Hello,

Our university robotics group studies machines that change the way they move. We need a small robot that walks on legs, then spreads those legs into the spokes of a wheel and rolls. We expect to build ten a year. Students repair them with hand tools, so a failed drive must come out without anyone breaking a glued joint.

The robot runs in a test lane 300 mm wide and 320 mm high. It must fit with its legs in any position, and with its cable's plug and strain relief in place. A run is 2 m on a flat, dry floor at 15 to 30 °C, and a session lasts 20 minutes. It carries nothing but itself, and we want it to weigh no more than 1 kg. It should also stand on a level floor with its drives simply holding, without balance control.

The distance from hip to foot must change by at least 25 mm within half a second, with the robot's whole weight on that foot. Landings put 33 N on a single foot. Legs also get caught on things, so build for 100 N along any leg and 1.5 N m about any hip.

Power comes down a cable from our 12 V supply, which has a 15 A fuse and a stop switch. Our computer stays off the robot and talks over a three-wire half-duplex serial bus at 3.3 V, with ground, supply and data on the three wires.

We can spend about €1,500 on parts and materials for each robot. A small prototyping shop will make the pieces. There is no money for moulds, and one technician does all the assembly.

Please send us a design we can build from.

Kind regards,
Robotics laboratory

**Design reasoning**

**Loads, layout and drives**

1. **What a hip and a leg must do.** I aim for 990 g but size for 1.14 kg, or 11 N, because drives and guides are heavy.
   - One leg must lift 11 N, survive a 33 N landing and bear 100 N when blocked.
   - With the weight on a foot's tip, 47 mm from the hip line, a hip needs 11 × 0.047 = 0.5 N m for a moment.

2. **Four pillars make eight spokes.** Each pillar has a foot at both ends and turns on a common hip axis.
   - Three pillars would save a drive unit, but the middle one would have to stand alone on a foot 51 mm wide. With four, the inner pair stands 105 mm wide while the outer pair swings.
   - The wheel is 250 mm across. The lane would take 287 mm plus the 33 mm of leg travel, but longer pillars add mass and leave no room to lean.

3. **One slider carries both feet of a pillar.** It is 230 mm long in a 197 mm sleeve, so it moves 16.5 mm each way before a foot meets the sleeve. Separate legs at each end would need eight leg drives instead of four. The price is that one foot goes in as the other comes out.

4. **One two-axis servo per pillar.** Its outputs cross at right angles, 24 mm apart: one turns a hip, the other drives the leg. Seven single servos would need more cases, mounts and leads. One of the eight outputs stays idle.
   - Each output stalls at 1.5 N m, holds 0.3 N m steadily and turns at 61 rpm.
   - Moving 25 mm in half a second at 61 rpm takes 49 mm a turn, which rules out an ordinary screw.
   - A pinion of 12 mm pitch radius moves the leg 75 mm a turn. At 80 % efficiency it gives 1.5 / 0.012 × 0.8 = 100 N at stall and 20 N steadily.

**Keeping teeth and feet where they belong**

5. **Coarse teeth on a printed rack.** The rack is one piece with the slider, printed teeth up, so the leg's thrust runs along the layers but each tooth bends across them.
   - At module 2 a tooth is 3.8 mm high, 4.9 mm thick at its root and 6.7 mm wide. The 125 N tooth load at its tip gives 125 × 3.8 × 6 / (6.7 × 4.9²) = 18 MPa. I allow 25 MPa across layers.
   - Module 1.5 would give 24 MPa before any notch effect.
   - A skid with PTFE tape backs the rack under the pinion, 0.1 mm away.

6. **Ball guides at both mouths.** Each slider has two size 7 rails, 57 mm long, with carriages 172 mm apart. The driven rack lies 23.65 mm off the foot's line, so 100 N puts about 14 N on each carriage, besides the teeth's separating force.
   - Printed slideways would save 180 g, less their own weight. With 0.3 mm play, though, a foot at full reach moves 0.3 × 141.5 / 86 = 0.5 mm sideways, or 1 mm between two neighbours, and the teeth get the play too.
   - A landing may close the feet by another 1.9 mm, which makes 2.9 mm. Feet as wide as the sleeves would lie only 2.1 mm apart. So they are 51 mm wide and lie 54.1 − 51 = 3.1 mm apart, which leaves slideways 0.2 mm, on an estimate.

7. **Hips without an added bearing.** A rolling bearing would need a closed seat round the hub, just where the lead has to pass, and would add cost and mass.
   - A 21.7 mm hub runs in the next sleeve's 22 mm hole and shares the radial load with the servo.
   - A 2 mm acetal ring lies between pillars with 0.1 mm play. It bears after 0.1 / 30 rad = 0.19° of tilt.
   - Two pins on a 16 mm circle carry the torque, 94 N each at stall. Over the 1.7 × 3.4 mm that bears, clear of the chamfers, that is 16 MPa.

8. **A lead across each hip, and a cable that twists.** Each hip's lead lies in a covered channel round the hub. The controller stops at ±150° and a lug at ±155°. A slip ring would cost money and room to save untwisting after a 2 m run.
   - Seven stalled motors draw 7 × 1.4 = 9.8 A. The tether's plug is rated 10 A and the robot has its own 10 A fuse.

**Shells and feet**

9. **Thin printed shells.** The cost aim rules out milling long, hollow sleeves, and ten robots a year cannot pay for moulds.
   - Four plain ABS tubes with 2 mm walls would weigh about 360 g. With 393 g of servos and 180 g of guides, that nearly fills the kilogram. So I thin lightly loaded panels to 0.9 mm and make sliders and feet hollow.
   - Servos may reach 72 °C, so of the pieces we make, only those in ABS and PA12 touch them. The PLA racks run behind PA12 walls.

10. **Curved feet.** Each tread has a 125 mm radius and a 94 mm chord, or 44° of the wheel, so eight nearly close the rim. Flat feet would stand more firmly but roll badly. For standing, the lower feet draw in 4 to 11 mm with the servos below the hip, which puts the centre of mass an estimated 9 mm below the treads' centre.

**Making**

- Sleeves: ABS filament, printed on end, with sloped panel edges.
- Sliders: PLA filament, printed on their backs.
- Feet: ABS filament, printed flat side down.
- Pinions, hip plates and tether plate: sintered PA12, as they meet warm servos. The round pin seats in pinions and hip plates are drilled afterwards.
- Thrust discs: laser-cut 2 mm acetal.
- Boards: one four-layer bus board and two two-layer link boards, in FR4.
- Bought: servos, rails and carriages, pins, inserts, screws, keyed plugs, wire, ties and tape.

**Assembly and service**

1. Fit inserts, rails and skid tape.
2. Push the slider into its sleeve, run the carriages on from the mouths, then screw on the feet.
3. Lower the servo through the far face and screw it to its bed.
4. Fit the pinion and the servo's plug through the windows.
5. Fit out each hip plate, then pin and screw it to the next pillar's horn over the thrust disc.
6. With that hip at 90°, screw the plate to its own sleeve. If the plate carries a board, plug that in through a window.
7. Close pillar 4 with the tether plate, plug in its board through a window, then plug in the tether.

Changing an inner servo means opening the hips on both sides of it, because the next pillar covers its screws on one side and it comes out on the other.

**Check against the brief**

- Walking, changing shape and rolling: to be tested.
- Ten a year, no moulds: met; one technician's hours must still be worked out.
- Lane width: met when level, 249 mm over the bend relief; missed when unequal legs make the robot lean. On an outer foot and its neighbour, with legs 33 mm apart, it can rest at atan(33 / 54.1) = 31° and be 2 × (106.65 × cos 31° + 141.5 × sin 31°) = 329 mm wide. The controller must bar such leg mixes before release.
- Lane height: met when level, 283 mm at the worst mix of leg lengths; missed at that lean, with up to 325 mm.
- Mass of 1 kg: missed, at 1,137 g without wires. The steel guides and two-axis servos are the price of stiff, strong legs. The design can only be released with printed slideways in place of the guides: 1,137 − 180 = 957 g leaves 43 g for the slideways themselves and the wires, which must be weighed. The feet then need more than 1.9 + 1 = 2.9 mm between them and have 3.1 mm, so the closing must be measured and the feet narrowed if it is more. The mesh must be tested at 100 N with the added play.
- Standing without balance control: to be tested. It will rock on its round treads; if it doesn't settle, the lower feet must draw in further.
- Leg travel of 25 mm: met, 33 mm between stops and 31 mm under control.
- Half a second under full weight: met by calculation. At 11 N the leg keeps about 68 mm/s, so 25 mm takes 0.37 s.
- 33 N landing: to be tested. I estimate that the 3.1 mm between feet closes by up to 1.9 mm.
- 100 N on a leg: missed, by estimate. I estimate up to 23 MPa at a tooth's notch, 40 MPa in the slider's end web on its stop, and a mesh that parts by 2.1 of its 3.4 mm. That is too far for one pair of teeth to hand over to the next, so the skid and the wall behind it must be stiffened, the end web thickened, and the leg then tested.
- 1.5 N m on a hip: to be tested; the pin seats see 16 MPa.
- Supply and bus: met by calculation, on three wires. All seven motors stalled draw 9.8 A, well under your 15 A fuse but just under the 10 A of plug and fuse, so the controller must cut a lasting stall.
- 2 m run: to be tested. The cable twists 2 / 0.785 = 2.5 turns.
- 20-minute sessions at 15 to 30 °C, dry: to be tested for heat. The controller parks the robot at 70 °C, but PLA softens near 60 °C: the racks must be measured too, and parking set lower if they come near that. There are no brakes, so a leg or hip can give way without power.
- Drive replacement: missed if a hip seizes away from 90°, as that hides its plate's screws; otherwise met. Before release, the plates must be screwed on through the sleeves' narrow sides, which stay open at every hip angle; room for those screws beside the slider has to be worked out. Screws, some with removable thread lock, and plugs hold every drive; only cable ties are cut.
- €1,500: not costed; quotes must be added up first. Two-axis servos, printed shells, integral racks and the absence of slip rings and added hip bearings serve it.

The servo's screw depth and port position are assumed, and must be checked on the first one delivered. Changes needed before release are not in the model yet: it still has the steel guides, plate screws that a seized hip can hide, too soft a backing for the racks and too thin an end web in the sliders.

design.py (build123d, millimetres) builds the pieces and their assembly, and ends with product, the parts list, where each made piece names the folder of its shop programs. Its other words: bodies: what moves as one, the first standing still; joins: how the copies of a body hold; joints: a tree, each at 0 in the pose drawn; flexible: thin and springy; stops: copies that meet at the end of a range; couples: gears, screws, belts and cables; cables: drawn only; order: each copy with the way it comes from, and how far; show: about six seconds of the product at work; in_place: wound, tied or threaded where it sits; yearly: how many are made in a year; spec: the ratings, loads, sizes and flows of such a product; drives: what moves each axis; balances: it walks, flies, swims or balances. Part 1 of 2:

FILE: design.py
"""TARS3D: four telescoping pillars on one hip axis, which walk side by side and roll when fanned out into a wheel."""
from math import acos, asin, ceil, cos, degrees, hypot, pi, radians, sin, sqrt, tan

from build123d import *


# A pillar's frame: X along the pillar, Y through its windows, Z along the hip axis toward the horn side; origin on the hip axis.

# Fits and fastenings
M2, M25 = 2, 2.5
THREAD_PITCH = {M2: 0.4, M25: 0.45}
CLEAR = {M2: 2.4, M25: 2.9}  # ISO 273, medium
RECESS = {M2: 4.4, M25: 5.4}  # printed head recesses
CAP_HEADS = {M2: (3.8, 2, 1.5), M25: (4.5, 2.5, 2)}  # ISO 4762: head diameter, height, key
BUTTON_HEAD, SUNK_HEAD, WASHER = (4.7, 1.4, 1.5), (4.5, 1.24, 1.3), (5, 0.3)  # ISO 7380 M2.5, ISO 10642 M2; captive M2 washer: outside, thickness
INSERT_D, INSERT_L, INSERT_RELIEF = {M2: 3, M25: 3.5}, {M2: 3, M25: 4}, 1.5  # holes for brass heat-set inserts
LEAD_IN, PLAY, RUNNING = 0.4, 0.2, 0.3  # entry chamfers; between pieces that locate each other; between pieces that pass each other
PIN_L, PIN_SEAT, PIN_PRINTED, PIN_SLOT, PIN_ANGLE = 8, 4.5, 1.65, 2.3, 45  # two drive pins lie shut in between a horn and what it turns; the round seat is printed small and drilled
PLUG_GRIP = 0.05  # friction lock of a plug

# Sleeve
SLEEVE_L, SLEEVE_D, SLEEVE_W, WALL, EDGE_BREAK = 197, 61, 52, 2, 0.4
PANEL_WALL, PANEL_SLOPE, PANEL_MARGIN, MOUTH_RIM, WINDOW_RIM = 0.9, 50, 0.3, 1.5, 1.2  # the wall is thinned from inside where it carries little
NEAR_FRAME, FAR_FRAME, BED_PANEL = (-32, 29), 42, (-31, -13, 20)  # where the broad faces keep their full wall, and a thin panel between the servo's screws
WINDOW_L, WINDOW_W, WINDOW_R, WINDOW_X = 29.5, 37, 4, 24.5  # the same pair in the opposite narrow face
HORN_HOLE = 22
SLOT_R, SLOT_FROM, SLOT_HALF = 27.5, 7.5, 23
BED_FROM, BED_TO, BED_LEDGE, PAD_W, PAD_GRIP, SERVO_SCREW_HOLE = -37, 6, 3, 6, 2.6, 3.3  # the servo's bed, and its thickness under the screws' heads
SEAT_H, SEAT_L, SEAT_LEDGE = 0.5, 14, 0.8  # carriage seats, each between two ledges
CARRIAGE_X, CARRIAGE_SPOT = 86, 0.5
SKID_L, SKID_W, SKID_GAP, TAPE_T = 14, 5, 0.1, 0.25  # backs the rack under the pinion, faced with PTFE tape
SHELF_L, SHELF_Z = 16, 4.2  # keeps the servo's lead off the idle rack

# Foot: an eighth of the wheel's rim
TREAD_R, FOOT_CHORD, FOOT_W, FOOT_H = 125, 94, 51, 10  # narrower than the sleeve, as feet at full reach sway toward each other
FOOT_SCREWS, FOOT_GRIP, FOOT_SINK, FOOT_BOSS = 20, 6, 8.6, 6
BANDS, BAND_FROM, BAND_TO, BAND_CROWDING, BAND_W, BAND_DEEP = 17, 6, 37, 0.82, 1.4, 0.12  # fine bands across the tread
FOOT_SKIN, FOOT_FLOOR, FOOT_RIB, FOOT_RIBS, ROOF_STEP, ROOF_STEPS = 0.8, 0.6, 0.9, 5, 0.2, 38  # cells inside the foot, with stepped flat roofs
TIP_EASE, TIP_EASE_L = 0.5, 4  # the tips' corners are eased, so that passing feet slide by each other

# Slider
SLIDER_L, SLIDER_D, SLIDER_W = 2 * (TREAD_R - FOOT_H), 42, 39
SLIDER_WALL, BOX_L, BAY_L, BAY_R, BAY_RIM = 0.9, 34, 142, 14, 2  # end boxes and the opening between them
TENON_L, STILE, FOOT_NUT = 1.6, 5, 7  # tenons that set the foot square; what stays of the inner walls; bosses for the foot's inserts
RAIL_BOSS, RAIL_GROOVE = 6, 1  # rail bed
STROKE = (SLIDER_L - SLEEVE_L) / 2  # each way from the middle, until a foot meets the sleeve

# Rack and pinion
MODULE, PINION_TEETH, PRESSURE, SHIFT, BACKLASH = 2, 12, 25, 0.2, 0.3  # coarse and stubby, as the rack's teeth are printed with their layers across the load
PINION_D, PINION_W, PINION_GRIP = 28, 8, 6.5  # it goes in through its window; face width; thickness under the screws' heads
RACK_TEETH, RACK_L, RACK_W, RACK_FILLET = 14, 98, 6.7, 1
RACK_ADDENDUM, ROOT_PLAY = 1.8, 0.4  # the rack's tips over its datum line; room under the pinion's tips
RACK_TAPER, TAPER_HOLLOW = 30, 20  # a rack runs out into the slider's side beyond the opening in the floor, so that racks and floor make a stiff frame
RACK_FLOOR, RACK_ROOF, RACK_RIM = 0.8, 0.85, 4.25  # a rack is hollow, with a thick rim under the half that the pinion runs on
PITCH_R, TOOTH_PITCH = MODULE * PINION_TEETH / 2, pi * MODULE

# Two-axis bus servo: case, axes and horns of the Dynamixel 2XL430. It is located by its case, and its two screws only hold it on its bed.
SERVO_L, SERVO_W, SERVO_NOSE, SERVO_AXES, SERVO_EDGE = 46.5, 36, 11.25, 24, 2
SERVO_SCREWS, SERVO_SEAM, SERVO_SHAFT = 30, 9, 6
SERVO_THREAD, SERVO_PORT_Z = 4.5, 9  # the screws' depth and the port's place behind the window are assumed
HORN_D, HORN_PROUD, HORN_T, HORN_PCD, HORN_BOSS, HORN_BOSS_H = 20.5, 2, 4.6, 16, 8, 1.6
HORN_BUSH, HORN_THREAD, HORN_PIN_HOLE, HORN_SCREW_HEAD = 3.2, 4, 1.7, 5.4
PILOT = HORN_BOSS + 2 * PLAY  # a pinion or hub is guided by the horn's boss, and located by its pins
SERVO_FACE = SLEEVE_W / 2 - WALL - HORN_PROUD
SERVO_Z, SERVO_TAIL = SERVO_FACE - SERVO_W / 2, SERVO_NOSE - SERVO_L
RACK_Y, RACK_LINE = SERVO_W / 2 + HORN_PROUD + RUNNING, SERVO_Z - PITCH_R - SHIFT * MODULE  # the racks' inner faces and datum line
RACK_ROOT, RACK_TIP = SERVO_Z - PINION_D / 2 - ROOT_PLAY, RACK_LINE + RACK_ADDENDUM
VOLTS, STALL_AMPS, STALL_NM, STEADY_NM, SERVO_RPM = 12, 1.4, 1.5, 0.3, 61
MESH_EFFICIENCY = 0.8  # teeth 0.9, skid 0.93, guides 0.96

# Hip plate and tether plate: trays let into the sleeve's far face, which hold the servo's back and wall the leads off from the racks
RIB, PLATE_T, PLATE_NOSE = 1.2, 1, 41
GUARD_H, LIP_H, END_H = 19.5, 16, 10  # side walls; the walls at the servo's two ends; the wall that ends the tray
PLATE_SCREWS, EAR_W, EAR_T = (73, 48.6), 7, 2
PLATE_TAIL = SERVO_TAIL - PLAY - RIB

# Hip joint
DISC_D, DISC_BORE, DISC_T, DISC_EYE, HIP_PLAY = 60, 52, 2, 8, 0.1
HUB_D, HUB_BORE, HIP_SCREW_L, HIP_THREAD = HORN_HOLE - RUNNING, 11, 14, 3.5
CHANNEL_NOSE, CHANNEL_NOSE_R, CHANNEL_ROOF, KEEL_W = 22.5, 12, 1.4, 19  # the lead crosses the hip in a covered channel round the hub
HIP_LIMIT, HIP_STOP, STOP_R, STOP_D, STOP_H = 150, 155, 36, 5, 1.6  # the controller's limit, and the lug that meets the disc's tab beyond it
HUB_T = WALL + DISC_T + HIP_PLAY
DRUM_H = HIP_SCREW_L - HIP_THREAD - WASHER[1] - HUB_T
PILLAR_PITCH = SLEEVE_W + DISC_T + HIP_PLAY

# Miniature profile rail and carriage, size 7 (MGN7C)
RAIL_L, RAIL_W, RAIL_H, RAIL_WAIST, RAIL_PITCH, RAIL_HOLES = 57, 7, 4.8, 5.8, 15, 4
RAIL_HOLE, RAIL_HEAD, RAIL_SINK = 2.4, 4.2, 2.3
GUIDE_H, GUIDE_GAP, CARRIAGE_W, CARRIAGE_L, BLOCK_L = 8, 1.5, 17, 22.5, 13.5
CARRIAGE_HOLES, CARRIAGE_THREAD = (8, 12), 2.5
RAIL_Y = SLIDER_D / 2 - RAIL_GROOVE
RAIL_X = (SLIDER_L - RAIL_L) / 2

# Bus board and link boards: they stand on the plates, with their sockets toward a window
BOARD_W, BOARD_T, BOARD_R, BOARD_HOLE, BOARD_SCREWS, BOARD_POST = 26, 1.6, 1.5, 2.2, 20, 6
BOARD_X, BOARD_Y, BOARD_Z, BOARD_LIFT = 26.4, -11.6, 4, 1  # the middle between the screws, on the board's back; how far it is held off its posts as it goes in
BOARD_TOP, LINK_FOOT, BUS_FOOT, TONGUE_END, TONGUE_W = 12, -18, -28, 34.5, 9.4  # the bus board's tongue passes behind the servo to the hip axis
OUT_SPOT, IN_SPOT, SERVO_SPOT, TETHER_SPOT = (0, 0), (0, -11.5), (6.5, 8.2), (BOARD_X, -22)  # middle pins of the sockets
EH_PITCH, EH_HOLE, EH_PIN, EH_SOCKET, EH_PLUG, EH_DEPTH = 2.5, 0.95, 0.64, (10, 3.8, 6), (8.8, 2.8, 7), 5  # JST EH
EH_OFFSET, EH_KEY = 0.3, 2  # body off the pin row; polarising rib
VH_PITCH, VH_HOLE, VH_PIN, VH_WAFER, VH_POST, VH_PLUG = 3.96, 1.7, 1.14, 3.2, 7.7, (11.8, 6.4, 13.3)  # JST VH, 16.5 high when mated
VH_LOCK, VH_LATCH, VH_AXIS, VH_BEND = (8, 1, 5), (4, 2, 4.5), 3.6, 2.5  # locking wall and thumb latch; a side-entry header's posts from its pins
TAIL = 3  # solder tails

# Leads, their ties and the tether's bend relief
BUS_WIRE, TRUNK_WIRE, POWER_WIRE, DATA_WIRE = 1.3, 1.7, 2.6, 1.6
BUS_BEND, TRUNK_BEND, FAN_L, LEAD_STEP = 5.5, 6.5, 20, 4  # bend radii; the length over which three wires close up behind a plug; between a wire's points
TUNNEL_H, TUNNEL_W, BRIDGE_T = 1.4, 3.5, 1.2
TIE_BUNDLE, TIE_W, TIE_T, TIE_HEAD = 3.8, 2.5, 1, (4.5, 3.6, 4.5)  # cable tie 2.5 x 100
TIE_AXIS = TUNNEL_H + BRIDGE_T + TIE_BUNDLE / 2
SLEEVE_SADDLE, PLATE_SADDLE = (33, 9), (28, 0)
BOOT_L, BOOT_GRIP, BOOT_WALL, BOOT_TIP = 24, 3, 0.8, (12.2, 4.2)
CORDS = [(POWER_WIRE, "black plastic"), (POWER_WIRE, "#c01c30 plastic"), (DATA_WIRE, "#8a8e9a plastic")]  # return, +12 V and data, as on every plug

PILLAR_ANGLES = (44, 135, 90, 0)
LEG_OUT = (0.5, -0.5, -2.5, 4)
RAIL_SIDES = (-1, 1, 1, -1)  # a slider has a rack on each side, and goes in either way round; two and two balance
DIAGONALS = (1, 1, 1, 1, 1, 1, -1, 1)  # which two of its four holes each carriage is screwed by
HIP_HEIGHT, REST_ROLL, REST_LEAN = 118.55, 1.95, -2.45

UP, DOWN = (Align.CENTER, Align.CENTER, Align.MIN), (Align.CENTER, Align.CENTER, Align.MAX)
SIDES, PINS, OUT, IN = (1, -1), (-1, 0, 1), (0, 0, 1), (0, 0, -1)
HORN_HOLES = [(HORN_PCD / 2 * x, HORN_PCD / 2 * y) for x, y in ((1, 0), (0, 1), (-1, 0), (0, -1))]
PIN_HOLES = [(s * HORN_PCD / 2 * cos(radians(PIN_ANGLE)), s * HORN_PCD / 2 * sin(radians(PIN_ANGLE))) for s in SIDES]
SERVO_HOLES = [(-SERVO_AXES, s * SERVO_SCREWS / 2) for s in SIDES]
EAR_HOLES = [(x * PLATE_SCREWS[0] / 2, y * PLATE_SCREWS[1] / 2) for x in SIDES for y in SIDES]
BOARD_HOLES = [(s * BOARD_SCREWS / 2, 0) for s in SIDES]
RAIL_BORES = [(k - (RAIL_HOLES - 1) / 2) * RAIL_PITCH for k in range(RAIL_HOLES)]
RAIL_SCREWS = [RAIL_BORES[0], *RAIL_BORES[2:]]  # the two outer holes and the innermost
LINK_OUTLINE = [(BOARD_W / 2, BOARD_TOP), (-BOARD_W / 2, BOARD_TOP), (-BOARD_W / 2, LINK_FOOT), (BOARD_W / 2, LINK_FOOT)]
BUS_OUTLINE = [*LINK_OUTLINE[:2], (-BOARD_W / 2, BUS_FOOT), (TONGUE_END, BUS_FOOT), (TONGUE_END, BUS_FOOT + TONGUE_W), (BOARD_W / 2, BUS_FOOT + TONGUE_W)]


def face_at(origin, normal, x_dir=(1, 0, 0)):
    return Plane(origin=origin, x_dir=x_dir, z_dir=normal)


FAR_IN, FAR_OUT = (face_at((0, 0, -SLEEVE_W / 2), (0, 0, z)) for z in SIDES)
BOARD_FACE = face_at((BOARD_X, BOARD_Y, BOARD_Z), (0, 1, 0), (-1, 0, 0))
HIP_OUTPUT = face_at((0, 0, SERVO_FACE), (0, 0, 1))
LEG_OUTPUT = face_at((-SERVO_AXES, -SERVO_W / 2, SERVO_Z), (0, -1, 0), (0, 0, -1))
SERVO_PORT = face_at((-SERVO_AXES, SERVO_W / 2 - EH_DEPTH, SERVO_PORT_Z), (0, 1, 0), (0, 0, -1))
SKID_TOP = face_at((-SERVO_AXES, -RACK_Y - RACK_W + SKID_W / 2, -SLIDER_W / 2 - SKID_GAP - TAPE_T), (0, 0, 1))
SLEEVE_TUNNEL = face_at((*SLEEVE_SADDLE, SLEEVE_W / 2 - WALL), (0, 0, -1), (0, 1, 0))
PLATE_TUNNEL = face_at((*PLATE_SADDLE, PLATE_T - SLEEVE_W / 2), (0, 0, 1))


def tie_saddle(sunk=0):
    """A bridge for a cable tie, with the lead along X; it stands on a face that lies sunk below its tunnel."""
    high = TUNNEL_H + BRIDGE_T + sunk
    with BuildPart() as saddle:
        with BuildSketch(Plane.XY.offset(-sunk)):
            Rectangle(TUNNEL_W + 2 * high, TIE_BUNDLE - 2 * BRIDGE_T + 2 * high)
        extrude(amount=high, taper=45)
        Box(TUNNEL_W, 3 * TIE_BUNDLE, TUNNEL_H, align=UP, mode=Mode.SUBTRACT)
    return saddle.part


def pin_seats():
    """A blind hole and a blind slot that points at it, each with a lead-in; they open toward a horn at z = 0."""
    with BuildPart() as seats:
        for grown, deep, taper in ((0, PIN_SEAT, 0), (2 * LEAD_IN, LEAD_IN, 45)):
            with BuildSketch():
                with Locations(PIN_HOLES[0]):
                    Circle((PIN_PRINTED + grown) / 2)
                with Locations(PIN_HOLES[1]):
                    SlotOverall(PIN_SLOT + grown, HORN_PIN_HOLE + grown, rotation=PIN_ANGLE)
            extrude(amount=deep, taper=taper)
    return seats.part


def plate_outline(play=0):
    """The flat of a hip or tether plate with its four ears, or with play its seat in the sleeve."""
    with BuildSketch() as outline:
        with Locations(((PLATE_NOSE + PLATE_TAIL) / 2, 0)):
            Rectangle(PLATE_NOSE - PLATE_TAIL + 2 * play, 2 * (RACK_Y - PLAY + play))
        with GridLocations(PLATE_SCREWS[0], 0, 2, 1):
            SlotCenterToCenter(PLATE_SCREWS[1], EAR_W + 2 * play, rotation=90)
    return outline.sketch


def plug_section(grip=0):
    """A JST EH housing, with its polarising rib."""
    with BuildSketch() as section:
        Rectangle(EH_PLUG[0] + grip, EH_PLUG[1] + grip)
        with Locations((0, EH_SOCKET[1] / 4)):
            Rectangle(EH_KEY, EH_SOCKET[1] / 2)
    return section.sketch


def make_sleeve():
    near, wall_y, thinned = SLEEVE_W / 2 - WALL, SLEEVE_D / 2 - WALL, WALL - PANEL_WALL
    mouth, past_window, waist = SLEEVE_L / 2 - MOUTH_RIM, WINDOW_X + WINDOW_L / 2 + WINDOW_RIM, WINDOW_X - WINDOW_L / 2 - WINDOW_RIM
    cheek, cheek_top = SERVO_W / 2 + PLAY / 2, SLIDER_W / 2 + RUNNING
    broad_panels = [(1, NEAR_FRAME[1], mouth), (1, -mouth, NEAR_FRAME[0]), (-1, FAR_FRAME, mouth), (-1, -mouth, -FAR_FRAME)]
    narrow_panels = [(-waist, waist), (past_window, CARRIAGE_X - SEAT_L / 2), (SEAT_L / 2 - CARRIAGE_X, -past_window)]
    with BuildPart() as sleeve:
        with BuildSketch(Plane.YZ) as section:
            Rectangle(SLEEVE_D, SLEEVE_W)
            chamfer(section.vertices(), EDGE_BREAK)
            Rectangle(2 * wall_y, 2 * near, mode=Mode.SUBTRACT)
        extrude(amount=SLEEVE_L / 2, both=True)
        chamfer([e for f in sleeve.faces().filter_by(Axis.X) for e in f.inner_wires()[0].edges()], LEAD_IN)
        # thin panels, with sloped edges that print without support
        for side, start, end in broad_panels:
            with BuildSketch(face_at(((start + end) / 2, 0, side * near), (0, 0, side))):
                Rectangle(end - start, 2 * (wall_y - PANEL_MARGIN))
            extrude(amount=thinned, taper=PANEL_SLOPE, mode=Mode.SUBTRACT)
        with BuildSketch(face_at(((BED_PANEL[0] + BED_PANEL[1]) / 2, 0, near), OUT)):
            Rectangle(BED_PANEL[1] - BED_PANEL[0], BED_PANEL[2])
        extrude(amount=thinned, taper=PANEL_SLOPE, mode=Mode.SUBTRACT)
        for side in SIDES:
            for start, end in narrow_panels:
                with BuildSketch(face_at(((start + end) / 2, side * wall_y, 0), (0, side, 0))):
                    Rectangle(end - start, 2 * (near - PANEL_MARGIN))
                extrude(amount=thinned, taper=PANEL_SLOPE, mode=Mode.SUBTRACT)
            # carriage seats: two ledges with flared ends set the carriage's height, and so the rack's
            for end in SIDES:
                seat = face_at((end * CARRIAGE_X, side * wall_y, 0), (0, -side, 0))
                with BuildSketch(seat):
                    Rectangle(SEAT_L, CARRIAGE_W + 2 * (RIB + SEAT_H + SEAT_LEDGE))
                extrude(amount=SEAT_H + SEAT_LEDGE, taper=45)
                with BuildSketch(seat.offset(SEAT_H)):
                    Rectangle(SEAT_L, CARRIAGE_W + PLAY)
                    with Locations((end * SEAT_L / 2, 0)):
                        Trapezoid(CARRIAGE_W + PLAY + 2 * RIB, SEAT_L / 3, 75, rotation=end * 90, align=(Align.CENTER, Align.MIN))
                extrude(amount=SEAT_LEDGE, mode=Mode.SUBTRACT)
                with Locations(face_at((end * CARRIAGE_X, side * SLEEVE_D / 2, 0), (0, side, 0))):
                    with GridLocations(*CARRIAGE_HOLES, 2, 2):
                        CounterBoreHole(CLEAR[M2] / 2, RECESS[M2] / 2, CARRIAGE_SPOT, 2 * WALL)
        with BuildSketch(Plane.XZ):
            with GridLocations(2 * WINDOW_X, 0, 2, 1):
                RectangleRounded(WINDOW_L, WINDOW_W, WINDOW_R)
        extrude(amount=SLEEVE_D, both=True, mode=Mode.SUBTRACT)
        with BuildSketch(face_at((0, SLEEVE_D / 2 - PANEL_WALL, SHELF_Z), (0, 0, -1))):  # shelf for the servo's lead
            Trapezoid(SHELF_L, SHELF_L / 2 - RIB, 45, align=(Align.CENTER, Align.MIN))
        extrude(amount=-RIB)
        # near face: the servo's bed between two cheeks and a tail stop, its screws, the horn's hole, the cable opening and a tie saddle
        for side in SIDES:
            with BuildSketch(face_at(((BED_FROM + BED_TO) / 2, side * (cheek + RIB), near + thinned), (0, side, 0))):
                Trapezoid(BED_TO - BED_FROM, near + thinned - cheek_top, 45, rotation=90 - 90 * side, align=(Align.CENTER, Align.MIN))
            extrude(amount=-RIB - BED_LEDGE)
        with BuildSketch(Plane.XY.offset(near)):
            with Locations(*SERVO_HOLES):
                Rectangle(PAD_W + 2 * HORN_PROUD, PAD_W + 2 * HORN_PROUD)
        extrude(amount=-HORN_PROUD, taper=45)
        with BuildSketch(Plane.YZ):
            Polygon((0, cheek_top), (cheek + LEAD_IN, cheek_top), (cheek, cheek_top + LEAD_IN), (cheek, SERVO_FACE), (0, SERVO_FACE), align=None)
            mirror(about=Plane.YZ)
        extrude(amount=-BED_FROM, both=True, mode=Mode.SUBTRACT)
        with BuildSketch(Plane.XZ):
            with Locations((SERVO_TAIL - PLAY / 2, cheek_top)):
                high = near + thinned - cheek_top
                Polygon((0, high), (-RIB - high, high), (-RIB, 0), (-LEAD_IN, 0), (0, LEAD_IN), align=None)
        extrude(amount=PAD_W, both=True)
        with Locations(*[(x, y, SLEEVE_W / 2) for x, y in SERVO_HOLES]):
            CounterBoreHole(SERVO_SCREW_HOLE / 2, RECESS[M25] / 2, WALL + HORN_PROUD - PAD_GRIP, WALL + HORN_PROUD)
        add(SLEEVE_TUNNEL * tie_saddle(thinned))
        with BuildSketch(Plane.XY.offset(SLEEVE_W / 2)):
            Circle(SLOT_R)
            with Locations((SLOT_FROM, 0)):
                Rectangle(SLOT_R, 2 * SLOT_HALF, align=(Align.MIN, Align.CENTER), mode=Mode.INTERSECT)
            Circle(HORN_HOLE / 2)
        extrude(amount=-WALL, mode=Mode.SUBTRACT)
        for z in (near, SLEEVE_W / 2):  # the lead slides over these edges
            chamfer(sleeve.edges().filter_by(Axis.Y).filter_by(lambda e: hypot(e.center().X - SLOT_FROM, e.center().Z - z) < PLAY), LEAD_IN)
        # far face: bosses for the plate's inserts, the rack's skid, and the opening through which the servo goes in
        for x, y in EAR_HOLES:
            with BuildSketch(face_at((x, y, -SLEEVE_W / 2 + PANEL_WALL), (0, -1, 0))):
                Trapezoid(EAR_W + 2 * (thinned + INSERT_L[M2]), thinned + INSERT_L[M2], 45, align=(Align.CENTER, Align.MIN))
            extrude(amount=wall_y - abs(y), both=True)
        with BuildSketch(face_at((-SERVO_AXES, -wall_y, -near), (0, -1, 0))):
            Trapezoid(SKID_L + 2 * (SKID_TOP.origin.Z + near), SKID_TOP.origin.Z + near, 45, align=(Align.CENTER, Align.MIN))
        extrude(amount=-wall_y - SKID_TOP.origin.Y - SKID_W / 2)
        extrude(FAR_IN * plate_outline(PLAY), amount=EAR_T, mode=Mode.SUBTRACT)
        with Locations(FAR_IN.offset(EAR_T)):
            Box(SLEEVE_L / 2, 2 * RACK_Y, INSERT_L[M2], align=UP, mode=Mode.SUBTRACT)
        with Locations(FAR_OUT):
            with Locations(*EAR_HOLES):
                Hole(INSERT_D[M2] / 2, EAR_T + INSERT_L[M2] + INSERT_RELIEF)
    return sleeve.part


def gable_window(width, height):
    """An opening with a pointed top, which prints without support; it stands on its sill."""
    with BuildSketch() as window:
        Polygon((0, 0), (width / 2, 0), (width / 2, height - width / 2), (0, height), align=None)
        mirror(about=Plane.YZ)
    return window.sketch


def make_slider():
    end, side, floor, box = SLIDER_L / 2, SLIDER_D / 2, -SLIDER_W / 2, SLIDER_L / 2 - BOX_L
    inner_d, inner_w, bed_from, groove = SLIDER_D - 2 * SLIDER_WALL, SLIDER_W - 2 * SLIDER_WALL, end - RAIL_L, (RAIL_W + PLAY) / 2
    root, rack_end, rack_face, boss = RACK_ROOT, RACK_L / 2, RACK_Y + RACK_W, RAIL_GROOVE + INSERT_L[M2]
    with BuildPart() as slider:
        # one half: a trough that closes into a box at the end
        with BuildSketch(Plane.XZ):
            Polygon((rack_end, floor), (end, floor), (end, -floor), (box, -floor), (box - 2 * STILE, groove + 3 * RAIL_GROOVE), (bed_from, groove + 3 * RAIL_GROOVE),
                    (bed_from, 0), (rack_end, root), align=None)
        extrude(amount=side, both=True)
        with BuildSketch(Plane.YZ):
            Rectangle(inner_d, inner_w)
        extrude(amount=end - SLIDER_WALL, mode=Mode.SUBTRACT)
        with BuildSketch(Plane.XY.offset(floor + SLIDER_WALL)):
            Rectangle(2 * box, inner_d)
        extrude(amount=SLIDER_W, mode=Mode.SUBTRACT)
        with BuildSketch(Plane.XY.offset(floor)):  # the opening in its floor has a rim
            RectangleRounded(BAY_L + 2 * BAY_RIM, inner_d + 2 * BAY_RIM, BAY_R + BAY_RIM)
            with Locations((rack_end, 0)):
                Rectangle(BAY_L, SLIDER_D, align=(Align.MIN, Align.CENTER), mode=Mode.INTERSECT)
        extrude(amount=BAY_RIM)
        with BuildSketch(Plane.XY.offset(floor)):
            RectangleRounded(BAY_L, inner_d, BAY_R)
        extrude(amount=BAY_RIM, mode=Mode.SUBTRACT)
        # a web and two gables carry the box's roof; web and end wall are pierced
        with BuildSketch(Plane.XZ):
            with Locations((end - BOX_L / 2, 0)):
                Rectangle(BOX_L, inner_w)
            with Locations((box + (BOX_L - STILE) / 2, floor + SLIDER_WALL)):
                add(gable_window(BOX_L - 2 * STILE, inner_w - STILE), mode=Mode.SUBTRACT)
        extrude(amount=SLIDER_WALL / 2, both=True)
        with BuildSketch(Plane.YZ.offset(box)):
            eaves = -floor - 3 * SLIDER_WALL
            Polygon((side, -floor), (0, -floor), (0, eaves - side / 2), (side / 2, eaves), (side, eaves - side / 2), align=None)
            mirror(about=Plane.YZ)
        extrude(amount=SLIDER_WALL)
        with BuildSketch(Plane.YZ.offset(end)):
            with Locations(*[(y * (inner_d / 2 + STILE - RIB) / 2, floor + SLIDER_WALL + RIB) for y in SIDES]):
                add(gable_window(inner_d / 2 - STILE - RIB, inner_w - 2 * RIB))
        extrude(amount=-SLIDER_WALL, mode=Mode.SUBTRACT)
        # the foot's two inserts, and a tenon on each narrow wall
        end_face = face_at((end, 0, 0), (1, 0, 0), (0, 0, 1))
        with BuildSketch(end_face):
            with GridLocations(FOOT_SCREWS, 0, 2, 1):
                Rectangle(FOOT_NUT, FOOT_NUT, rotation=45)
        extrude(amount=-INSERT_L[M25] - INSERT_RELIEF)
        with Locations(end_face):
            with GridLocations(FOOT_SCREWS, 0, 2, 1):
                Hole(INSERT_D[M25] / 2, INSERT_L[M25] + INSERT_RELIEF)
        with BuildSketch(end_face):
            with GridLocations(0, SLIDER_D - SLIDER_WALL, 1, 2):
                Rectangle(SLIDER_W, SLIDER_WALL)
        extrude(amount=TENON_L)
        chamfer(slider.edges().filter_by(Axis.Y).group_by(Axis.X)[-1], LEAD_IN)
        # rail bed, with a groove whose lower edge locates the rail
        with BuildSketch(Plane.YZ.offset(bed_from)):
            Polygon((-side, -groove - 3 * RAIL_GROOVE), (SLIDER_WALL - RAIL_Y, -groove - RAIL_GROOVE), (SLIDER_WALL - RAIL_Y, groove + RAIL_GROOVE), (-side, groove + 3 * RAIL_GROOVE), align=None)
        extrude(amount=RAIL_L)
        for x in RAIL_SCREWS:
            with BuildSketch(Plane.YZ.offset(RAIL_X + x)):
                Polygon((-side, -RAIL_BOSS / 2 - boss), (boss - side, -RAIL_BOSS / 2), (boss - side, RAIL_BOSS / 2), (-side, RAIL_BOSS / 2), align=None)
            extrude(amount=RAIL_BOSS / 2, both=True)
        with BuildSketch(Plane.YZ.offset(end)):
            Polygon((-RAIL_Y, -groove), (-RAIL_Y, groove), (-side, groove + RAIL_GROOVE), (-side, -groove - LEAD_IN), (LEAD_IN - side, -groove), align=None)
        extrude(amount=-RAIL_L, mode=Mode.SUBTRACT)
        with Locations(face_at((RAIL_X, -RAIL_Y, 0), (0, -1, 0))):
            with Locations(*[(x, 0) for x in RAIL_SCREWS]):
                Hole(INSERT_D[M2] / 2, INSERT_L[M2])
        with BuildSketch(Plane.XY.offset(floor)):  # each rack runs out into the trough's side
            Polygon((0, RACK_Y), (rack_end + RACK_TAPER, RACK_Y), (rack_end + RACK_TAPER, side), (rack_end, rack_face), (0, rack_face), align=None)
            mirror(about=Plane.XZ)
        extrude(amount=root - floor)
        with BuildSketch(Plane.XY.offset(floor + RACK_FLOOR)):
            Polygon((rack_end, RACK_Y + SLIDER_WALL), (rack_end + TAPER_HOLLOW, RACK_Y + SLIDER_WALL), (rack_end, rack_face - SLIDER_WALL), align=None)
            mirror(about=Plane.XZ)
        extrude(amount=root - floor - RACK_FLOOR - RACK_ROOF, mode=Mode.SUBTRACT)
        mirror(about=Plane.YZ)
        # the racks' teeth, with rounded roots, and their hollows
        for y in SIDES:
            with BuildSketch(Plane.XZ.offset(y * (RACK_Y + RACK_W / 2))) as teeth:
                with Locations((0, root)):
                    Rectangle(RACK_L, RACK_ROOF, align=(Align.CENTER, Align.MAX))
                    with GridLocations(TOOTH_PITCH, 0, RACK_TEETH, 1):
                        Trapezoid((TOOTH_PITCH - BACKLASH) / 2 + 2 * (RACK_LINE - root) * tan(radians(PRESSURE)), RACK_TIP - root, 90 - PRESSURE, align=(Align.CENTER, Align.MIN))
                fillet(teeth.vertices().group_by(Axis.Y)[1].sort_by(Axis.X)[1:-1], RACK_FILLET)
            extrude(amount=RACK_W / 2, both=True)
            with Locations((0, y * (RACK_Y + RACK_W / 2), floor + RACK_FLOOR)):
                for half, roof in ((y, RACK_RIM), (-y, RACK_ROOF)):
                    with Locations((half * (RACK_L - SLIDER_WALL) / 4, 0)):
                        Box(RACK_L / 2 - 1.5 * SLIDER_WALL, RACK_W - 2 * SLIDER_WALL, root - floor - RACK_FLOOR - roof, align=UP, mode=Mode.SUBTRACT)
    return slider.part


def make_foot():
    centre, mortise = FOOT_H - TREAD_R, SLIDER_W + PLAY
    with BuildPart() as cells:
        with BuildSketch(Plane.YZ):
            with Locations((0, FOOT_FLOOR)):
                for high in (FOOT_FLOOR + ROOF_STEP * (k + 2) for k in range(ROOF_STEPS)):
                    Rectangle(2 * sqrt((TREAD_R - FOOT_SKIN) ** 2 - (FOOT_FLOOR + high - centre) ** 2), high, align=(Align.CENTER, Align.MIN))
        extrude(amount=FOOT_W / 2 - FOOT_RIB, both=True)
        Box(SLIDER_W - 4 * SLIDER_WALL, SLIDER_D, FOOT_FLOOR, align=UP)  # no floor where the slider covers it
        with BuildSketch():
            with GridLocations((mortise + FOOT_RIB) / (FOOT_RIBS - 1), 0, FOOT_RIBS, 1):
                Rectangle(FOOT_RIB, FOOT_CHORD)
            Rectangle(mortise, FOOT_RIB)
        extrude(amount=FOOT_H, mode=Mode.SUBTRACT)
        with GridLocations(FOOT_SCREWS, 0, 2, 1):
            Cone(FOOT_BOSS / 2, FOOT_SINK / 2 + PLAY, FOOT_H, align=UP, mode=Mode.SUBTRACT)
    with BuildPart() as foot:
        with BuildSketch(Plane.YZ):
            with Locations((0, centre)):
                Circle(TREAD_R)
            Rectangle(FOOT_CHORD, 2 * FOOT_H, align=(Align.CENTER, Align.MIN), mode=Mode.INTERSECT)
            bands = [BAND_FROM + (BAND_TO - BAND_FROM) * (k / (BANDS - 1)) ** BAND_CROWDING for k in range(BANDS)]
            cutter = (BAND_W**2 / 4 + BAND_DEEP**2) / (2 * BAND_DEEP)
            with Locations(*[(s * y, centre + sqrt((TREAD_R + cutter - BAND_DEEP) ** 2 - y**2)) for y in bands for s in SIDES]):
                Circle(cutter, mode=Mode.SUBTRACT)
        extrude(amount=FOOT_W / 2, both=True)
        with BuildSketch():
            Polygon((FOOT_W / 2, FOOT_CHORD / 2), (FOOT_W / 2 - TIP_EASE, FOOT_CHORD / 2), (FOOT_W / 2, FOOT_CHORD / 2 - TIP_EASE_L), align=None)
            mirror(about=Plane.YZ)
            mirror(about=Plane.XZ)
        extrude(amount=FOOT_H, mode=Mode.SUBTRACT)
        add(cells.part, mode=Mode.SUBTRACT)
        with Locations((0, 0, FOOT_H)):
            with GridLocations(FOOT_SCREWS, 0, 2, 1):
                CounterBoreHole(CLEAR[M25] / 2, RECESS[M25] / 2, FOOT_H - FOOT_GRIP)
                CounterSinkHole(RECESS[M25] / 2, FOOT_SINK / 2, FOOT_H - FOOT_GRIP, 90)
        with GridLocations(0, SLIDER_D - SLIDER_WALL, 1, 2):  # the tenons' ends fit between the outer ribs
            Box(mortise, SLIDER_WALL + 2 * PLAY, TENON_L + LEAD_IN, align=UP, mode=Mode.SUBTRACT)
    return foot.part


def make_pinion():
    """Involute teeth with fully rounded roots; its screws stand in line with teeth."""
    base, tip, root = PITCH_R * cos(radians(PRESSURE)), PINION_D / 2, SERVO_Z - RACK_TIP - MODULE / 4
    thick, step = (TOOTH_PITCH - BACKLASH) / 2 + 2 * SHIFT * MODULE * tan(radians(PRESSURE)), 2 * pi / PINION_TEETH

    def involute(r):
        return tan(acos(base / r)) - acos(base / r)

    def polar(r, angle):
        return r * cos(angle), r * sin(angle)

    def flank(r, side, middle):
        return polar(r, middle + side * (thick / 2 / PITCH_R + involute(PITCH_R) - involute(r)))

    low = hypot(base, (SERVO_Z - RACK_TIP - base * cos(radians(PRESSURE))) / sin(radians(PRESSURE)))  # the lowest point that the rack touches
    radii = [low + (tip - low) * k / 4 for k in range(5)]
    with BuildPart() as pinion:
        with BuildSketch():
            with BuildLine():
                for middle in (step * k for k in range(PINION_TEETH)):
                    for side in SIDES:
                        Spline(*[flank(r, side, middle) for r in radii])
                    ThreePointArc(flank(tip, -1, middle), polar(tip, middle), flank(tip, 1, middle))
                    ThreePointArc(flank(low, 1, middle), polar(root, middle + step / 2), flank(low, -1, middle + step))
            make_face()
        extrude(amount=PINION_W)
        with Locations(face_at((0, 0, 0), (0, 0, -1))):
            CounterSinkHole(PILOT / 2, PILOT / 2 + LEAD_IN, None, 90)
        with Locations(*[(x, y, PINION_W) for x, y in HORN_HOLES]):
            CounterBoreHole(CLEAR[M2] / 2, RECESS[M2] / 2, PINION_W - PINION_GRIP)
        add(pin_seats(), mode=Mode.SUBTRACT)
    return pinion.part


def make_thrust_disc():
    """Lies on a sleeve, keyed by the heads of its servo's screws. The next pillar runs on it, and the hip plate's lug stops at its tab."""
    half = radians(180 - HIP_STOP) - asin(STOP_D / 2 / STOP_R)
    with BuildPart() as disc:
        with BuildSketch():
            Circle(STOP_R + STOP_D / 2)
            Polygon((0, 0), (-DISC_D, DISC_D * tan(half)), (-DISC_D, -DISC_D * tan(half)), align=None, mode=Mode.INTERSECT)
            Circle(DISC_D / 2)
            Circle(DISC_BORE / 2, mode=Mode.SUBTRACT)
            with Locations(*SERVO_HOLES):
                Circle(DISC_EYE / 2)
                Circle((CAP_HEADS[M25][0] + PLAY) / 2, mode=Mode.SUBTRACT)
        extrude(amount=DISC_T)
    return disc.part


def plate_blank():
    """What both plates share: a tray on four ears, with walls round the servo's back and along the racks, and two posts for a board."""
    inside, tail, nose, post_y = SERVO_W / 2 + PLAY, SERVO_TAIL - PLAY, SERVO_NOSE + PLAY, BOARD_Y - INSERT_L[M2] - INSERT_RELIEF
    top = BOARD_Z + BOARD_POST / 2 + SLEEVE_W / 2
    with BuildPart() as blank:
        extrude(FAR_IN * plate_outline(), amount=EAR_T)
        chamfer(blank.edges().group_by(Axis.Z)[0], RUNNING)
        with BuildSketch(FAR_IN.offset(PLATE_T)):
            with Locations((tail, 0)):
                Rectangle(PLATE_NOSE - RIB - tail, 2 * inside, align=(Align.MIN, Align.CENTER))
        extrude(amount=EAR_T, mode=Mode.SUBTRACT)
        with Locations(FAR_IN):
            for side in SIDES:
                with Locations(((PLATE_NOSE + PLATE_TAIL) / 2, side * (inside + RIB / 2))):
                    Box(PLATE_NOSE - PLATE_TAIL, RIB, GUARD_H, align=UP)
            for x, high in ((tail - RIB / 2, LIP_H), (nose + RIB / 2, LIP_H), (PLATE_NOSE - RIB / 2, END_H)):
                with Locations((x, 0)):
                    Box(RIB, 2 * inside, high, align=UP)
        with BuildSketch(FAR_IN.offset(LIP_H - LEAD_IN)):  # lead-in for the servo
            with Locations(((tail + nose) / 2, 0)):
                Rectangle(nose - tail, 2 * inside - 2 * LEAD_IN)
        extrude(amount=LEAD_IN, taper=-45, mode=Mode.SUBTRACT)
        chamfer(blank.edges().filter_by(Axis.X).group_by(Axis.Z)[-1], LEAD_IN)
        for u, _ in BOARD_HOLES:
            with Locations((BOARD_X - u, -inside - RIB, -SLEEVE_W / 2)):
                Box(RIB, BOARD_Y + inside + RIB, top, align=(Align.CENTER, Align.MIN, Align.MIN))
                Box(BOARD_POST, RIB, top, align=(Align.CENTER, Align.MIN, Align.MIN))
            with Locations((BOARD_X - u, post_y, BOARD_Z)):
                Box(BOARD_POST, BOARD_Y - post_y, BOARD_POST, align=(Align.CENTER, Align.MIN, Align.CENTER))
        with Locations(BOARD_FACE):
            with Locations(*BOARD_HOLES):
                Cylinder(INSERT_D[M2] / 2, BOARD_Y - post_y, align=DOWN, mode=Mode.SUBTRACT)
        with Locations(FAR_OUT):
            with Locations(*EAR_HOLES):
                CounterSinkHole(CLEAR[M2] / 2, SUNK_HEAD[0] / 2, EAR_T, 90)
    return blank.part


def channel_outline(wall=0):
    """The outer edge of the lead's channel: round the hub, and drawn out toward the nose, where a plug passes."""
    r, nose_r, nose_x = SERVO_W / 2 + wall, CHANNEL_NOSE_R + wall, CHANNEL_NOSE - CHANNEL_NOSE_R
    lean = acos((r - nose_r) / nose_x)
    with BuildSketch() as outline:
        Circle(r)
        with Locations((nose_x, 0)):
            Circle(nose_r)
        Polygon(*[(x + radius * cos(lean), side * radius * sin(lean)) for x, radius, side in ((0, r, -1), (nose_x, nose_r, -1), (nose_x, nose_r, 1), (0, r, 1))], align=None)
    return outline.sketch


def make_hip_plate():
    """Its hub is pinned and screwed to the next pillar's horn, and runs in that sleeve's hole; then its own sleeve is screwed to its ears."""
    horn, skirt, roof, bed = FAR_IN.offset(-HUB_T), FAR_IN.offset(-STOP_H), DRUM_H - CHANNEL_ROOF, SLEEVE_W / 2 + SERVO_Z - SERVO_W / 2 - PLAY
    nose_wall = SERVO_NOSE + PLAY + RIB
    with BuildSketch() as channel:
        add(channel_outline())
        Circle(HUB_D / 2, mode=Mode.SUBTRACT)
        Rectangle(SERVO_W, KEEL_W, align=(Align.MAX, Align.CENTER), mode=Mode.SUBTRACT)
        fillet(channel.vertices().filter_by(lambda v: abs(abs(v.Y) - KEEL_W / 2) < PLUG_GRIP and v.X < 0), WALL)
    with BuildPart() as plate:
        add(plate_blank())
        # the channel's wall and roof; its wall reaches down to the next sleeve as a skirt
        extrude(skirt * channel_outline(RIB), amount=STOP_H + PLATE_T)
        with BuildSketch(FAR_IN):
            add(channel_outline(RIB))
            with Locations((nose_wall, 0)):
                Rectangle(SERVO_W, 2 * SERVO_W, align=(Align.MIN, Align.CENTER), mode=Mode.SUBTRACT)
        extrude(amount=DRUM_H)
        extrude(skirt * channel.sketch, amount=STOP_H + roof, mode=Mode.SUBTRACT)
        with BuildSketch(skirt) as keel:  # the keel between the channel's ends is hollow
            Circle(SERVO_W / 2)
            Rectangle(SERVO_W, KEEL_W - 2 * RIB, align=(Align.MAX, Align.CENTER), mode=Mode.INTERSECT)
            Circle(HUB_D / 2, mode=Mode.SUBTRACT)
            fillet(keel.vertices().filter_by(lambda v: abs(v.Y) > WALL), WALL)
        extrude(amount=STOP_H + roof, mode=Mode.SUBTRACT)
        with Locations(horn):
            Cone(HUB_D / 2 - LEAD_IN, HUB_D / 2, LEAD_IN, align=UP)
        with Locations(horn.offset(LEAD_IN)):
            Cylinder(HUB_D / 2, HUB_T + DRUM_H - LEAD_IN, align=UP)
        with Locations(FAR_IN.offset(DRUM_H)):  # with the nose's wall, this rib carries the hub to the side walls
            with Locations((RIB / 2 - nose_wall, 0)):
                Box(RIB, SERVO_W + 2 * PLAY, bed - DRUM_H, align=UP)
            Cylinder(HUB_BORE / 2, HUB_T + DRUM_H - WALL, align=DOWN, mode=Mode.SUBTRACT)
        with Locations(face_at(horn.origin, (0, 0, -1))):
            CounterSinkHole(PILOT / 2, PILOT / 2 + LEAD_IN, HUB_T, 90)
        with Locations(horn):
            with Locations(*HORN_HOLES):
                Cylinder(CLEAR[M2] / 2, HUB_T + DRUM_H, align=UP, mode=Mode.SUBTRACT)
            add(pin_seats(), mode=Mode.SUBTRACT)
        with Locations(skirt):
            with Locations((STOP_R, 0)):
                Cylinder(STOP_D / 2, STOP_H, align=UP)
        add(PLATE_TUNNEL * tie_saddle())
    return plate.part


def make_tether_plate():
    """The hatch in the last pillar: it carries the bus board, and guides the tether's plug, which goes in from outside."""
    width, thick, _ = VH_PLUG
    plug_y = BOARD_Y + BOARD_T + VH_AXIS
    with BuildPart() as plate:
        add(plate_blank())
        with Locations((SERVO_NOSE, BOARD_Y - RUNNING, BOARD_Z + BUS_FOOT - PLAY)):  # the board's tongue passes the wall at the servo's nose
            Box(BOARD_POST / 2, BOARD_T + BOARD_LIFT + 2 * RUNNING, LIP_H, align=(Align.CENTER, Align.MIN, Align.MIN), mode=Mode.SUBTRACT)
        for margin, high, mode in ((RUNNING + RIB, EAR_T - PLAY, Mode.ADD), (RUNNING, EAR_T, Mode.SUBTRACT)):  # collar and opening
            with BuildSketch(FAR_IN):
                with Locations((BOARD_X - TETHER_SPOT[0], plug_y)):
                    Rectangle(width + 2 * margin, thick + 2 * margin)
                    Rectangle(VH_LOCK[0] + 2 * margin, thick / 2 + VH_LATCH[1] + margin, align=(Align.CENTER, Align.MIN))
            extrude(amount=high, mode=mode)
    return plate.part


def board_blank(outline, large_sockets):
    with BuildPart() as board:
        with BuildSketch() as flat:
            Polygon(*outline, align=None)
            fillet(flat.vertices(), BOARD_R)
            with Locations(*BOARD_HOLES):
                Circle(BOARD_HOLE / 2, mode=Mode.SUBTRACT)
            for spots, pitch, hole in (([SERVO_SPOT], EH_PITCH, EH_HOLE), (large_sockets, VH_PITCH, VH_HOLE)):
                with Locations(*spots):
                    with GridLocations(pitch, 0, 3, 1):
                        Circle(hole / 2, mode=Mode.SUBTRACT)
        extrude(amount=BOARD_T)
    return board.part


def make_bus_board():
    return board_blank(BUS_OUTLINE, [TETHER_SPOT, OUT_SPOT])


def make_link_board():
    return board_blank(LINK_OUTLINE, [IN_SPOT, OUT_SPOT])


# Bought parts


def make_servo_case():
    back = SERVO_Z - SERVO_W / 2
    with BuildPart() as case:
        with Locations((SERVO_NOSE, 0, SERVO_Z)):
            Box(SERVO_L, SERVO_W, SERVO_W, align=(Align.MAX, Align.CENTER, Align.CENTER))
        chamfer(case.edges().filter_by(Axis.X), SERVO_EDGE / 2)
        with BuildSketch(Plane.YZ.offset(-SERVO_AXES / 2)):  # seam between the two gear cases
            with Locations((0, SERVO_Z)):
                Rectangle(SERVO_W, SERVO_W)
                Rectangle(SERVO_W - LEAD_IN, SERVO_W - LEAD_IN, mode=Mode.SUBTRACT)
        extrude(amount=PLAY, both=True, mode=Mode.SUBTRACT)
        with Locations(HIP_OUTPUT, LEG_OUTPUT):
            CounterBoreHole(SERVO_SHAFT / 2 + 0.02, HORN_D / 2 + PLAY, HORN_T - HORN_PROUD + 0.05, SERVO_SEAM)
        with BuildSketch(face_at((0, 0, back), (0, 0, -1)), face_at((-SERVO_AXES, SERVO_W / 2, SERVO_Z), (0, 1, 0))):  # idler covers
            Circle(HORN_D / 2)
            Circle(HORN_D / 2 - LEAD_IN, mode=Mode.SUBTRACT)
        extrude(amount=-LEAD_IN, mode=Mode.SUBTRACT)
        with Locations(*[(x, y, SERVO_FACE) for x, y in SERVO_HOLES]):
            Hole(M25 / 2, SERVO_THREAD)
        extrude(SERVO_PORT * plug_section(), amount=EH_DEPTH, mode=Mode.SUBTRACT)
    return case.part

def make_servo_horn():
    with BuildPart() as horn:
        with Locations((0, 0, HORN_PROUD)):
            Cylinder(HORN_D / 2, HORN_T, align=DOWN)
            Cylinder(HORN_BOSS / 2, HORN_BOSS_H, align=UP)
        chamfer(horn.edges().sort_by(Axis.Z)[-1], PLAY)
        Cylinder(SERVO_SHAFT / 2, SERVO_SEAM - 1, align=DOWN)
        with Locations((0, 0, HORN_PROUD)):
            with Locations(*HORN_HOLES):
                Hole(HORN_BUSH / 2, HORN_THREAD)
            with PolarLocations(HORN_PCD / 2, 4, start_angle=PIN_ANGLE):
                Hole(HORN_PIN_HOLE / 2, HORN_THREAD)
            with PolarLocations(HORN_BOSS * 0.7, 1, start_angle=212):  # index mark
                Hole(0.6, LEAD_IN)
        with Locations((0, 0, HORN_PROUD + HORN_BOSS_H)):
            CounterBoreHole(M25 / 2, HORN_SCREW_HEAD / 2, HORN_BOSS_H, HORN_BOSS_H + HORN_T)
    return horn.part


def cross_recess(top, span):
    with BuildPart() as cross:
        with Locations((0, 0, top)):
            Box(span, span / 4, span / 2, align=DOWN)
            Box(span / 4, span, span / 2, align=DOWN)
            Cone(span / 6, span / 2, span / 2, align=DOWN, mode=Mode.INTERSECT)
    return cross.part


def make_horn_screw():
    recess = cross_recess(HORN_BOSS_H, HORN_SCREW_HEAD / 2)
    with BuildPart() as screw:
        Cylinder(HORN_SCREW_HEAD / 2 - 0.1, HORN_BOSS_H, align=UP)
        fillet(screw.edges().sort_by(Axis.Z)[-1], LEAD_IN)
        Cylinder(M25 / 2, HORN_THREAD, align=DOWN)
        add(recess, mode=Mode.SUBTRACT)
    return screw.part


def make_bush(d, outer, length):
    """A threaded brass insert."""
    with BuildPart() as bush:
        Cylinder(outer / 2, length, align=DOWN)
        Hole(d / 2)
    return bush.part


def make_drive_pin():
    with BuildPart() as pin:
        Cylinder(HORN_PIN_HOLE / 2, PIN_L, align=UP)
        chamfer(pin.edges().filter_by(GeomType.CIRCLE), PLAY)
    return pin.part


def make_skid_tape():
    with BuildPart() as tape:
        Box(SKID_L, SKID_W, TAPE_T, align=UP)
    return tape.part


def make_cap_screw(d, length):
    head, high, key = CAP_HEADS[d]
    with BuildPart() as screw:
        Cylinder(head / 2, high, align=UP)
        chamfer(screw.edges().sort_by(Axis.Z)[-1], d / 12)
        Cylinder(d / 2, length, align=DOWN)
        chamfer(screw.edges().sort_by(Axis.Z)[0], d / 8)
        with BuildSketch(Plane.XY.offset(high)):
            RegularPolygon(key / 2, 6, major_radius=False)
        extrude(amount=-0.55 * high, mode=Mode.SUBTRACT)
    return screw.part


def make_hip_screw():
    """A cap screw with a captive washer, which bears on z = 0."""
    with BuildPart() as screw:
        Cylinder(WASHER[0] / 2, WASHER[1], align=UP)
        add(Pos(0, 0, WASHER[1]) * make_cap_screw(M2, HIP_SCREW_L))
    return screw.part


def make_low_screw(d, length, sizes, sunk=False):
    """A button head above z = 0, or a countersunk head below it."""
    head, high, key = sizes
    with BuildPart() as screw:
        Cylinder(d / 2, length, align=DOWN)
        chamfer(screw.edges().sort_by(Axis.Z)[0], d / 8)
        if sunk:
            Cone(head / 2 - high, head / 2, high, align=DOWN)
        else:
            Cylinder(head / 2, high, align=UP)
            fillet(screw.edges().sort_by(Axis.Z)[-1], 0.85 * high)
        with BuildSketch(Plane.XY.offset(0 if sunk else high)):
            RegularPolygon(key / 2, 6, major_radius=False)
        extrude(amount=-0.7 * high, mode=Mode.SUBTRACT)
    return screw.part


def rail_section(play):
    w, n, h = RAIL_W / 2 + play, RAIL_WAIST / 2 + play, RAIL_H
    with BuildSketch() as section:
        Polygon((0, -play), (w, -play), (w, h * 0.45), (n, h * 0.58), (n, h * 0.68), (w, h * 0.8), (w, h * 0.95 + play), (w - h * 0.05, h + play), (0, h + play), align=None)
        mirror(about=Plane.YZ)
    return Plane.YZ * section.sketch


def make_rail():
    with BuildPart() as rail:
        extrude(rail_section(0), amount=RAIL_L / 2, both=True)
        with Locations(*[(x, 0, RAIL_H) for x in RAIL_BORES]):
            CounterBoreHole(RAIL_HOLE / 2, RAIL_HEAD / 2, RAIL_SINK)
    return rail.part


def make_carriage():
    with BuildPart() as carriage:
        with Locations((0, 0, GUIDE_GAP)):
            Box(BLOCK_L, CARRIAGE_W, GUIDE_H - GUIDE_GAP, align=UP)
            chamfer(carriage.edges().filter_by(Axis.X).group_by(Axis.Z)[-1], PLAY)
            Box(CARRIAGE_L, CARRIAGE_W - LEAD_IN, GUIDE_H - GUIDE_GAP - LEAD_IN, align=UP)  # end caps and wipers
        extrude(rail_section(0.05), amount=CARRIAGE_L, both=True, mode=Mode.SUBTRACT)
        with Locations((0, 0, GUIDE_H)):
            with GridLocations(*CARRIAGE_HOLES, 2, 2):
                Hole(M2 / 2, CARRIAGE_THREAD)
    return carriage.part


def make_lead_tie():
    """Closed round a saddle's bridge and a lead that runs along X; its origin is the tunnel's floor."""
    with BuildPart() as tie:
        with BuildSketch(Plane.YZ) as loop:
            with Locations((0, TIE_AXIS)):
                Circle(TIE_BUNDLE / 2)
                Rectangle(TIE_BUNDLE, TIE_BUNDLE / 2 + BRIDGE_T, align=(Align.CENTER, Align.MAX))
        extrude(offset(loop.sketch, TIE_T, mode=Mode.PRIVATE) - loop.sketch, amount=TIE_W / 2, both=True)
        with Locations((0, -TIE_BUNDLE / 2, TIE_AXIS)):
            Box(*TIE_HEAD, align=(Align.CENTER, Align.MAX, Align.CENTER))
            with Locations((0, -TIE_T)):  # the eye with its pawl, where the strap is cut off
                Box(TIE_W + PLAY, TIE_HEAD[1], 2 * TIE_T, align=(Align.CENTER, Align.MAX, Align.CENTER), mode=Mode.SUBTRACT)
    return tie.part


def make_bus_socket():
    with BuildPart() as socket:
        Box(*EH_SOCKET, align=UP)
        extrude(Plane.XY.offset(EH_SOCKET[2]) * plug_section(), amount=-EH_DEPTH, mode=Mode.SUBTRACT)
        with Locations((0, EH_OFFSET)):
            with GridLocations(EH_PITCH, 0, 3, 1):
                Box(EH_PIN, EH_PIN, TAIL, align=DOWN)
    return socket.part


def make_bus_plug():
    with BuildPart() as plug:
        extrude(plug_section(PLUG_GRIP), amount=EH_PLUG[2])
        with Locations((0, 0, EH_PLUG[2])):
            Box(EH_SOCKET[0] - LEAD_IN, EH_SOCKET[1], 1, align=DOWN)  # finger rim
            with GridLocations(EH_PITCH, 0, 3, 1):
                Hole(BUS_WIRE / 2 + 0.1, 1)
    return plug.part


def make_trunk_socket(tail=TAIL):
    """A JST VH header: wafer, posts, and the locking wall that also polarises the plug."""
    width, thick, _ = VH_PLUG
    lock_w, lock_t, lock_h = VH_LOCK
    with BuildPart() as socket:
        Box(width, thick, VH_WAFER, align=UP)
        with Locations((0, thick / 2)):
            Box(lock_w, lock_t, VH_WAFER + lock_h, align=(Align.CENTER, Align.MIN, Align.MIN))
        with Locations((0, 0, -tail)):
            with GridLocations(VH_PITCH, 0, 3, 1):
                Box(VH_PIN, VH_PIN, tail + VH_WAFER + VH_POST, align=UP)
    return socket.part


def make_tether_socket():
    """The same header for side entry: its posts are bent down into the board, on which it lies."""
    with BuildPart() as socket:
        add(make_trunk_socket(VH_BEND + VH_PIN / 2))
        with Locations((0, -VH_PLUG[1] / 2)):
            Box(VH_PLUG[0], VH_AXIS - VH_PLUG[1] / 2, VH_WAFER, align=(Align.CENTER, Align.MAX, Align.MIN))
        with Locations((0, 0, -VH_BEND)):
            with GridLocations(VH_PITCH, 0, 3, 1):
                Box(VH_PIN, VH_AXIS + TAIL, VH_PIN, align=(Align.CENTER, Align.MAX, Align.CENTER))
    return socket.part


def make_tether_plug():
    """A JST VH housing; the trunk's plugs are the same."""
    width, thick, length = VH_PLUG
    with BuildPart() as plug:
        Box(width, thick, length, align=UP)
        with GridLocations(VH_PITCH, 0, 3, 1):
            Box(VH_PIN - PLUG_GRIP, VH_PIN - PLUG_GRIP, VH_POST + LEAD_IN, align=UP, mode=Mode.SUBTRACT)
            with Locations((0, 0, length)):
                Hole(POWER_WIRE / 2 + 0.1, 1)
        with Locations((0, thick / 2, VH_LOCK[2] + PLAY)):  # thumb latch
            Box(*VH_LATCH, align=(Align.CENTER, Align.MIN, Align.MIN))
    return plug.part


def make_tether_boot():
    """Shrunk over the back of the plug and the three wires, it tapers so that they bend in a wide curve."""
    width, thick, _ = VH_PLUG
    with BuildPart() as boot:
        with BuildSketch():
            RectangleRounded(width + 2 * BOOT_WALL, thick + 2 * BOOT_WALL, BOOT_WALL)
        extrude(amount=-BOOT_GRIP)
        with BuildSketch():
            RectangleRounded(width + 2 * BOOT_WALL, thick + 2 * BOOT_WALL, BOOT_WALL)
        with BuildSketch(Plane.XY.offset(BOOT_L)):
            RectangleRounded(*BOOT_TIP, BOOT_TIP[1] / 2 - PLAY)
        loft()
        Box(width, thick, BOOT_GRIP, align=DOWN, mode=Mode.SUBTRACT)
        for pin, (d, _) in zip(PINS, CORDS):
            with Locations((pin * VH_PITCH, 0)):
                Cylinder(d / 2, BOOT_L, align=UP, mode=Mode.SUBTRACT)
    return boot.part


# Places. Lists run from pillar 1 to pillar 4; a hip joins a pillar's far face to the next pillar's horn. Pillars 2 to 4 have a board.

AXLE = Pos(0, 0, HIP_HEIGHT) * Rot(0, REST_LEAN, 0) * Rot(REST_ROLL, 0, 0)
PILLARS = [AXLE * Pos((k - 1.5) * PILLAR_PITCH, 0, 0) * Rot(angle, 0, 0) * Rot(0, -90, 0) for k, angle in enumerate(PILLAR_ANGLES)]
TURNED = [Rot(0, 0, 90 + 90 * side) for side in RAIL_SIDES]
SLIDERS = [pillar * Pos(out, 0, 0) * turned for pillar, out, turned in zip(PILLARS, LEG_OUT, TURNED)]
FEET = [slider * Pos(end * SLIDER_L / 2, 0, 0) * Rot(0, end * 90, 0) for slider in SLIDERS for end in SIDES]
RAILS = [slider * Pos(end * RAIL_X, -RAIL_Y, 0) * Rot(90, 0, 0) * Rot(0, 0, 90 - 90 * end) for slider in SLIDERS for end in SIDES]
CARRIAGES = [pillar * turned * Pos(end * CARRIAGE_X, -RAIL_Y, 0) * Rot(90, 0, 0) for pillar, turned in zip(PILLARS, TURNED) for end in SIDES]
CARRIAGE_SCREWS = [pillar * face_at((end * CARRIAGE_X + s * CARRIAGE_HOLES[0] / 2, side * (SLEEVE_D / 2 - CARRIAGE_SPOT), -s * slant * CARRIAGE_HOLES[1] / 2), (0, side, 0)).location
                   for k, (pillar, side) in enumerate(zip(PILLARS, RAIL_SIDES)) for end, slant in zip(SIDES, DIAGONALS[2 * k :]) for s in SIDES]
LEG_HORNS = [pillar * LEG_OUTPUT.location * Rot(0, 0, degrees((SERVO_AXES + out) / PITCH_R)) for pillar, out in zip(PILLARS, LEG_OUT)]
HIP_HORNS = [PILLARS[0] * HIP_OUTPUT.location, *[pillar * Pos(0, 0, -PILLAR_PITCH) * HIP_OUTPUT.location for pillar in PILLARS[:3]]]
HORNS = [horn for pair in zip(HIP_HORNS, LEG_HORNS) for horn in pair]
SERVO_SEATS = [pillar * Pos(x, y, SERVO_FACE + PAD_GRIP) for pillar in PILLARS for x, y in SERVO_HOLES]
FAR_FACES = [pillar * FAR_OUT.location for pillar in PILLARS]
BOARDS = [pillar * BOARD_FACE.location for pillar in PILLARS[1:]]
BOARD_EYES = [board * Pos(x, y, 0) for board in BOARDS for x, y in BOARD_HOLES]
BUS_SOCKETS = [board * Pos(*SERVO_SPOT, BOARD_T) * Pos(0, -EH_OFFSET, 0) for board in BOARDS]
BUS_PLUGS = [pillar * SERVO_PORT.location for pillar in PILLARS] + [socket * Pos(0, 0, EH_SOCKET[2] - EH_DEPTH) for socket in BUS_SOCKETS]
TRUNK_SOCKETS = [board * Pos(*OUT_SPOT, BOARD_T) for board in BOARDS] + [board * Pos(*IN_SPOT, BOARD_T) for board in BOARDS[:2]]
TRUNK_PLUGS = [socket * Pos(0, 0, VH_WAFER) for socket in TRUNK_SOCKETS]
TETHER_SOCKET = BOARDS[2] * Pos(*TETHER_SPOT, BOARD_T + VH_AXIS) * Rot(90, 0, 0) * Pos(0, 0, VH_BEND)
TETHER_PLUG = TETHER_SOCKET * Pos(0, 0, VH_WAFER)
TETHER_BOOT = TETHER_PLUG * Pos(0, 0, VH_PLUG[2])
TIES = [pillar * SLEEVE_TUNNEL.location for pillar in PILLARS] + [pillar * PLATE_TUNNEL.location for pillar in PILLARS[:3]]

if __name__ == "__main__":
    sleeve, slider, foot, pinion = make_sleeve(), make_slider(), make_foot(), make_pinion()
    hip_plate, thrust_disc, tether_plate, bus_board, link_board = make_hip_plate(), make_thrust_disc(), make_tether_plate(), make_bus_board(), make_link_board()
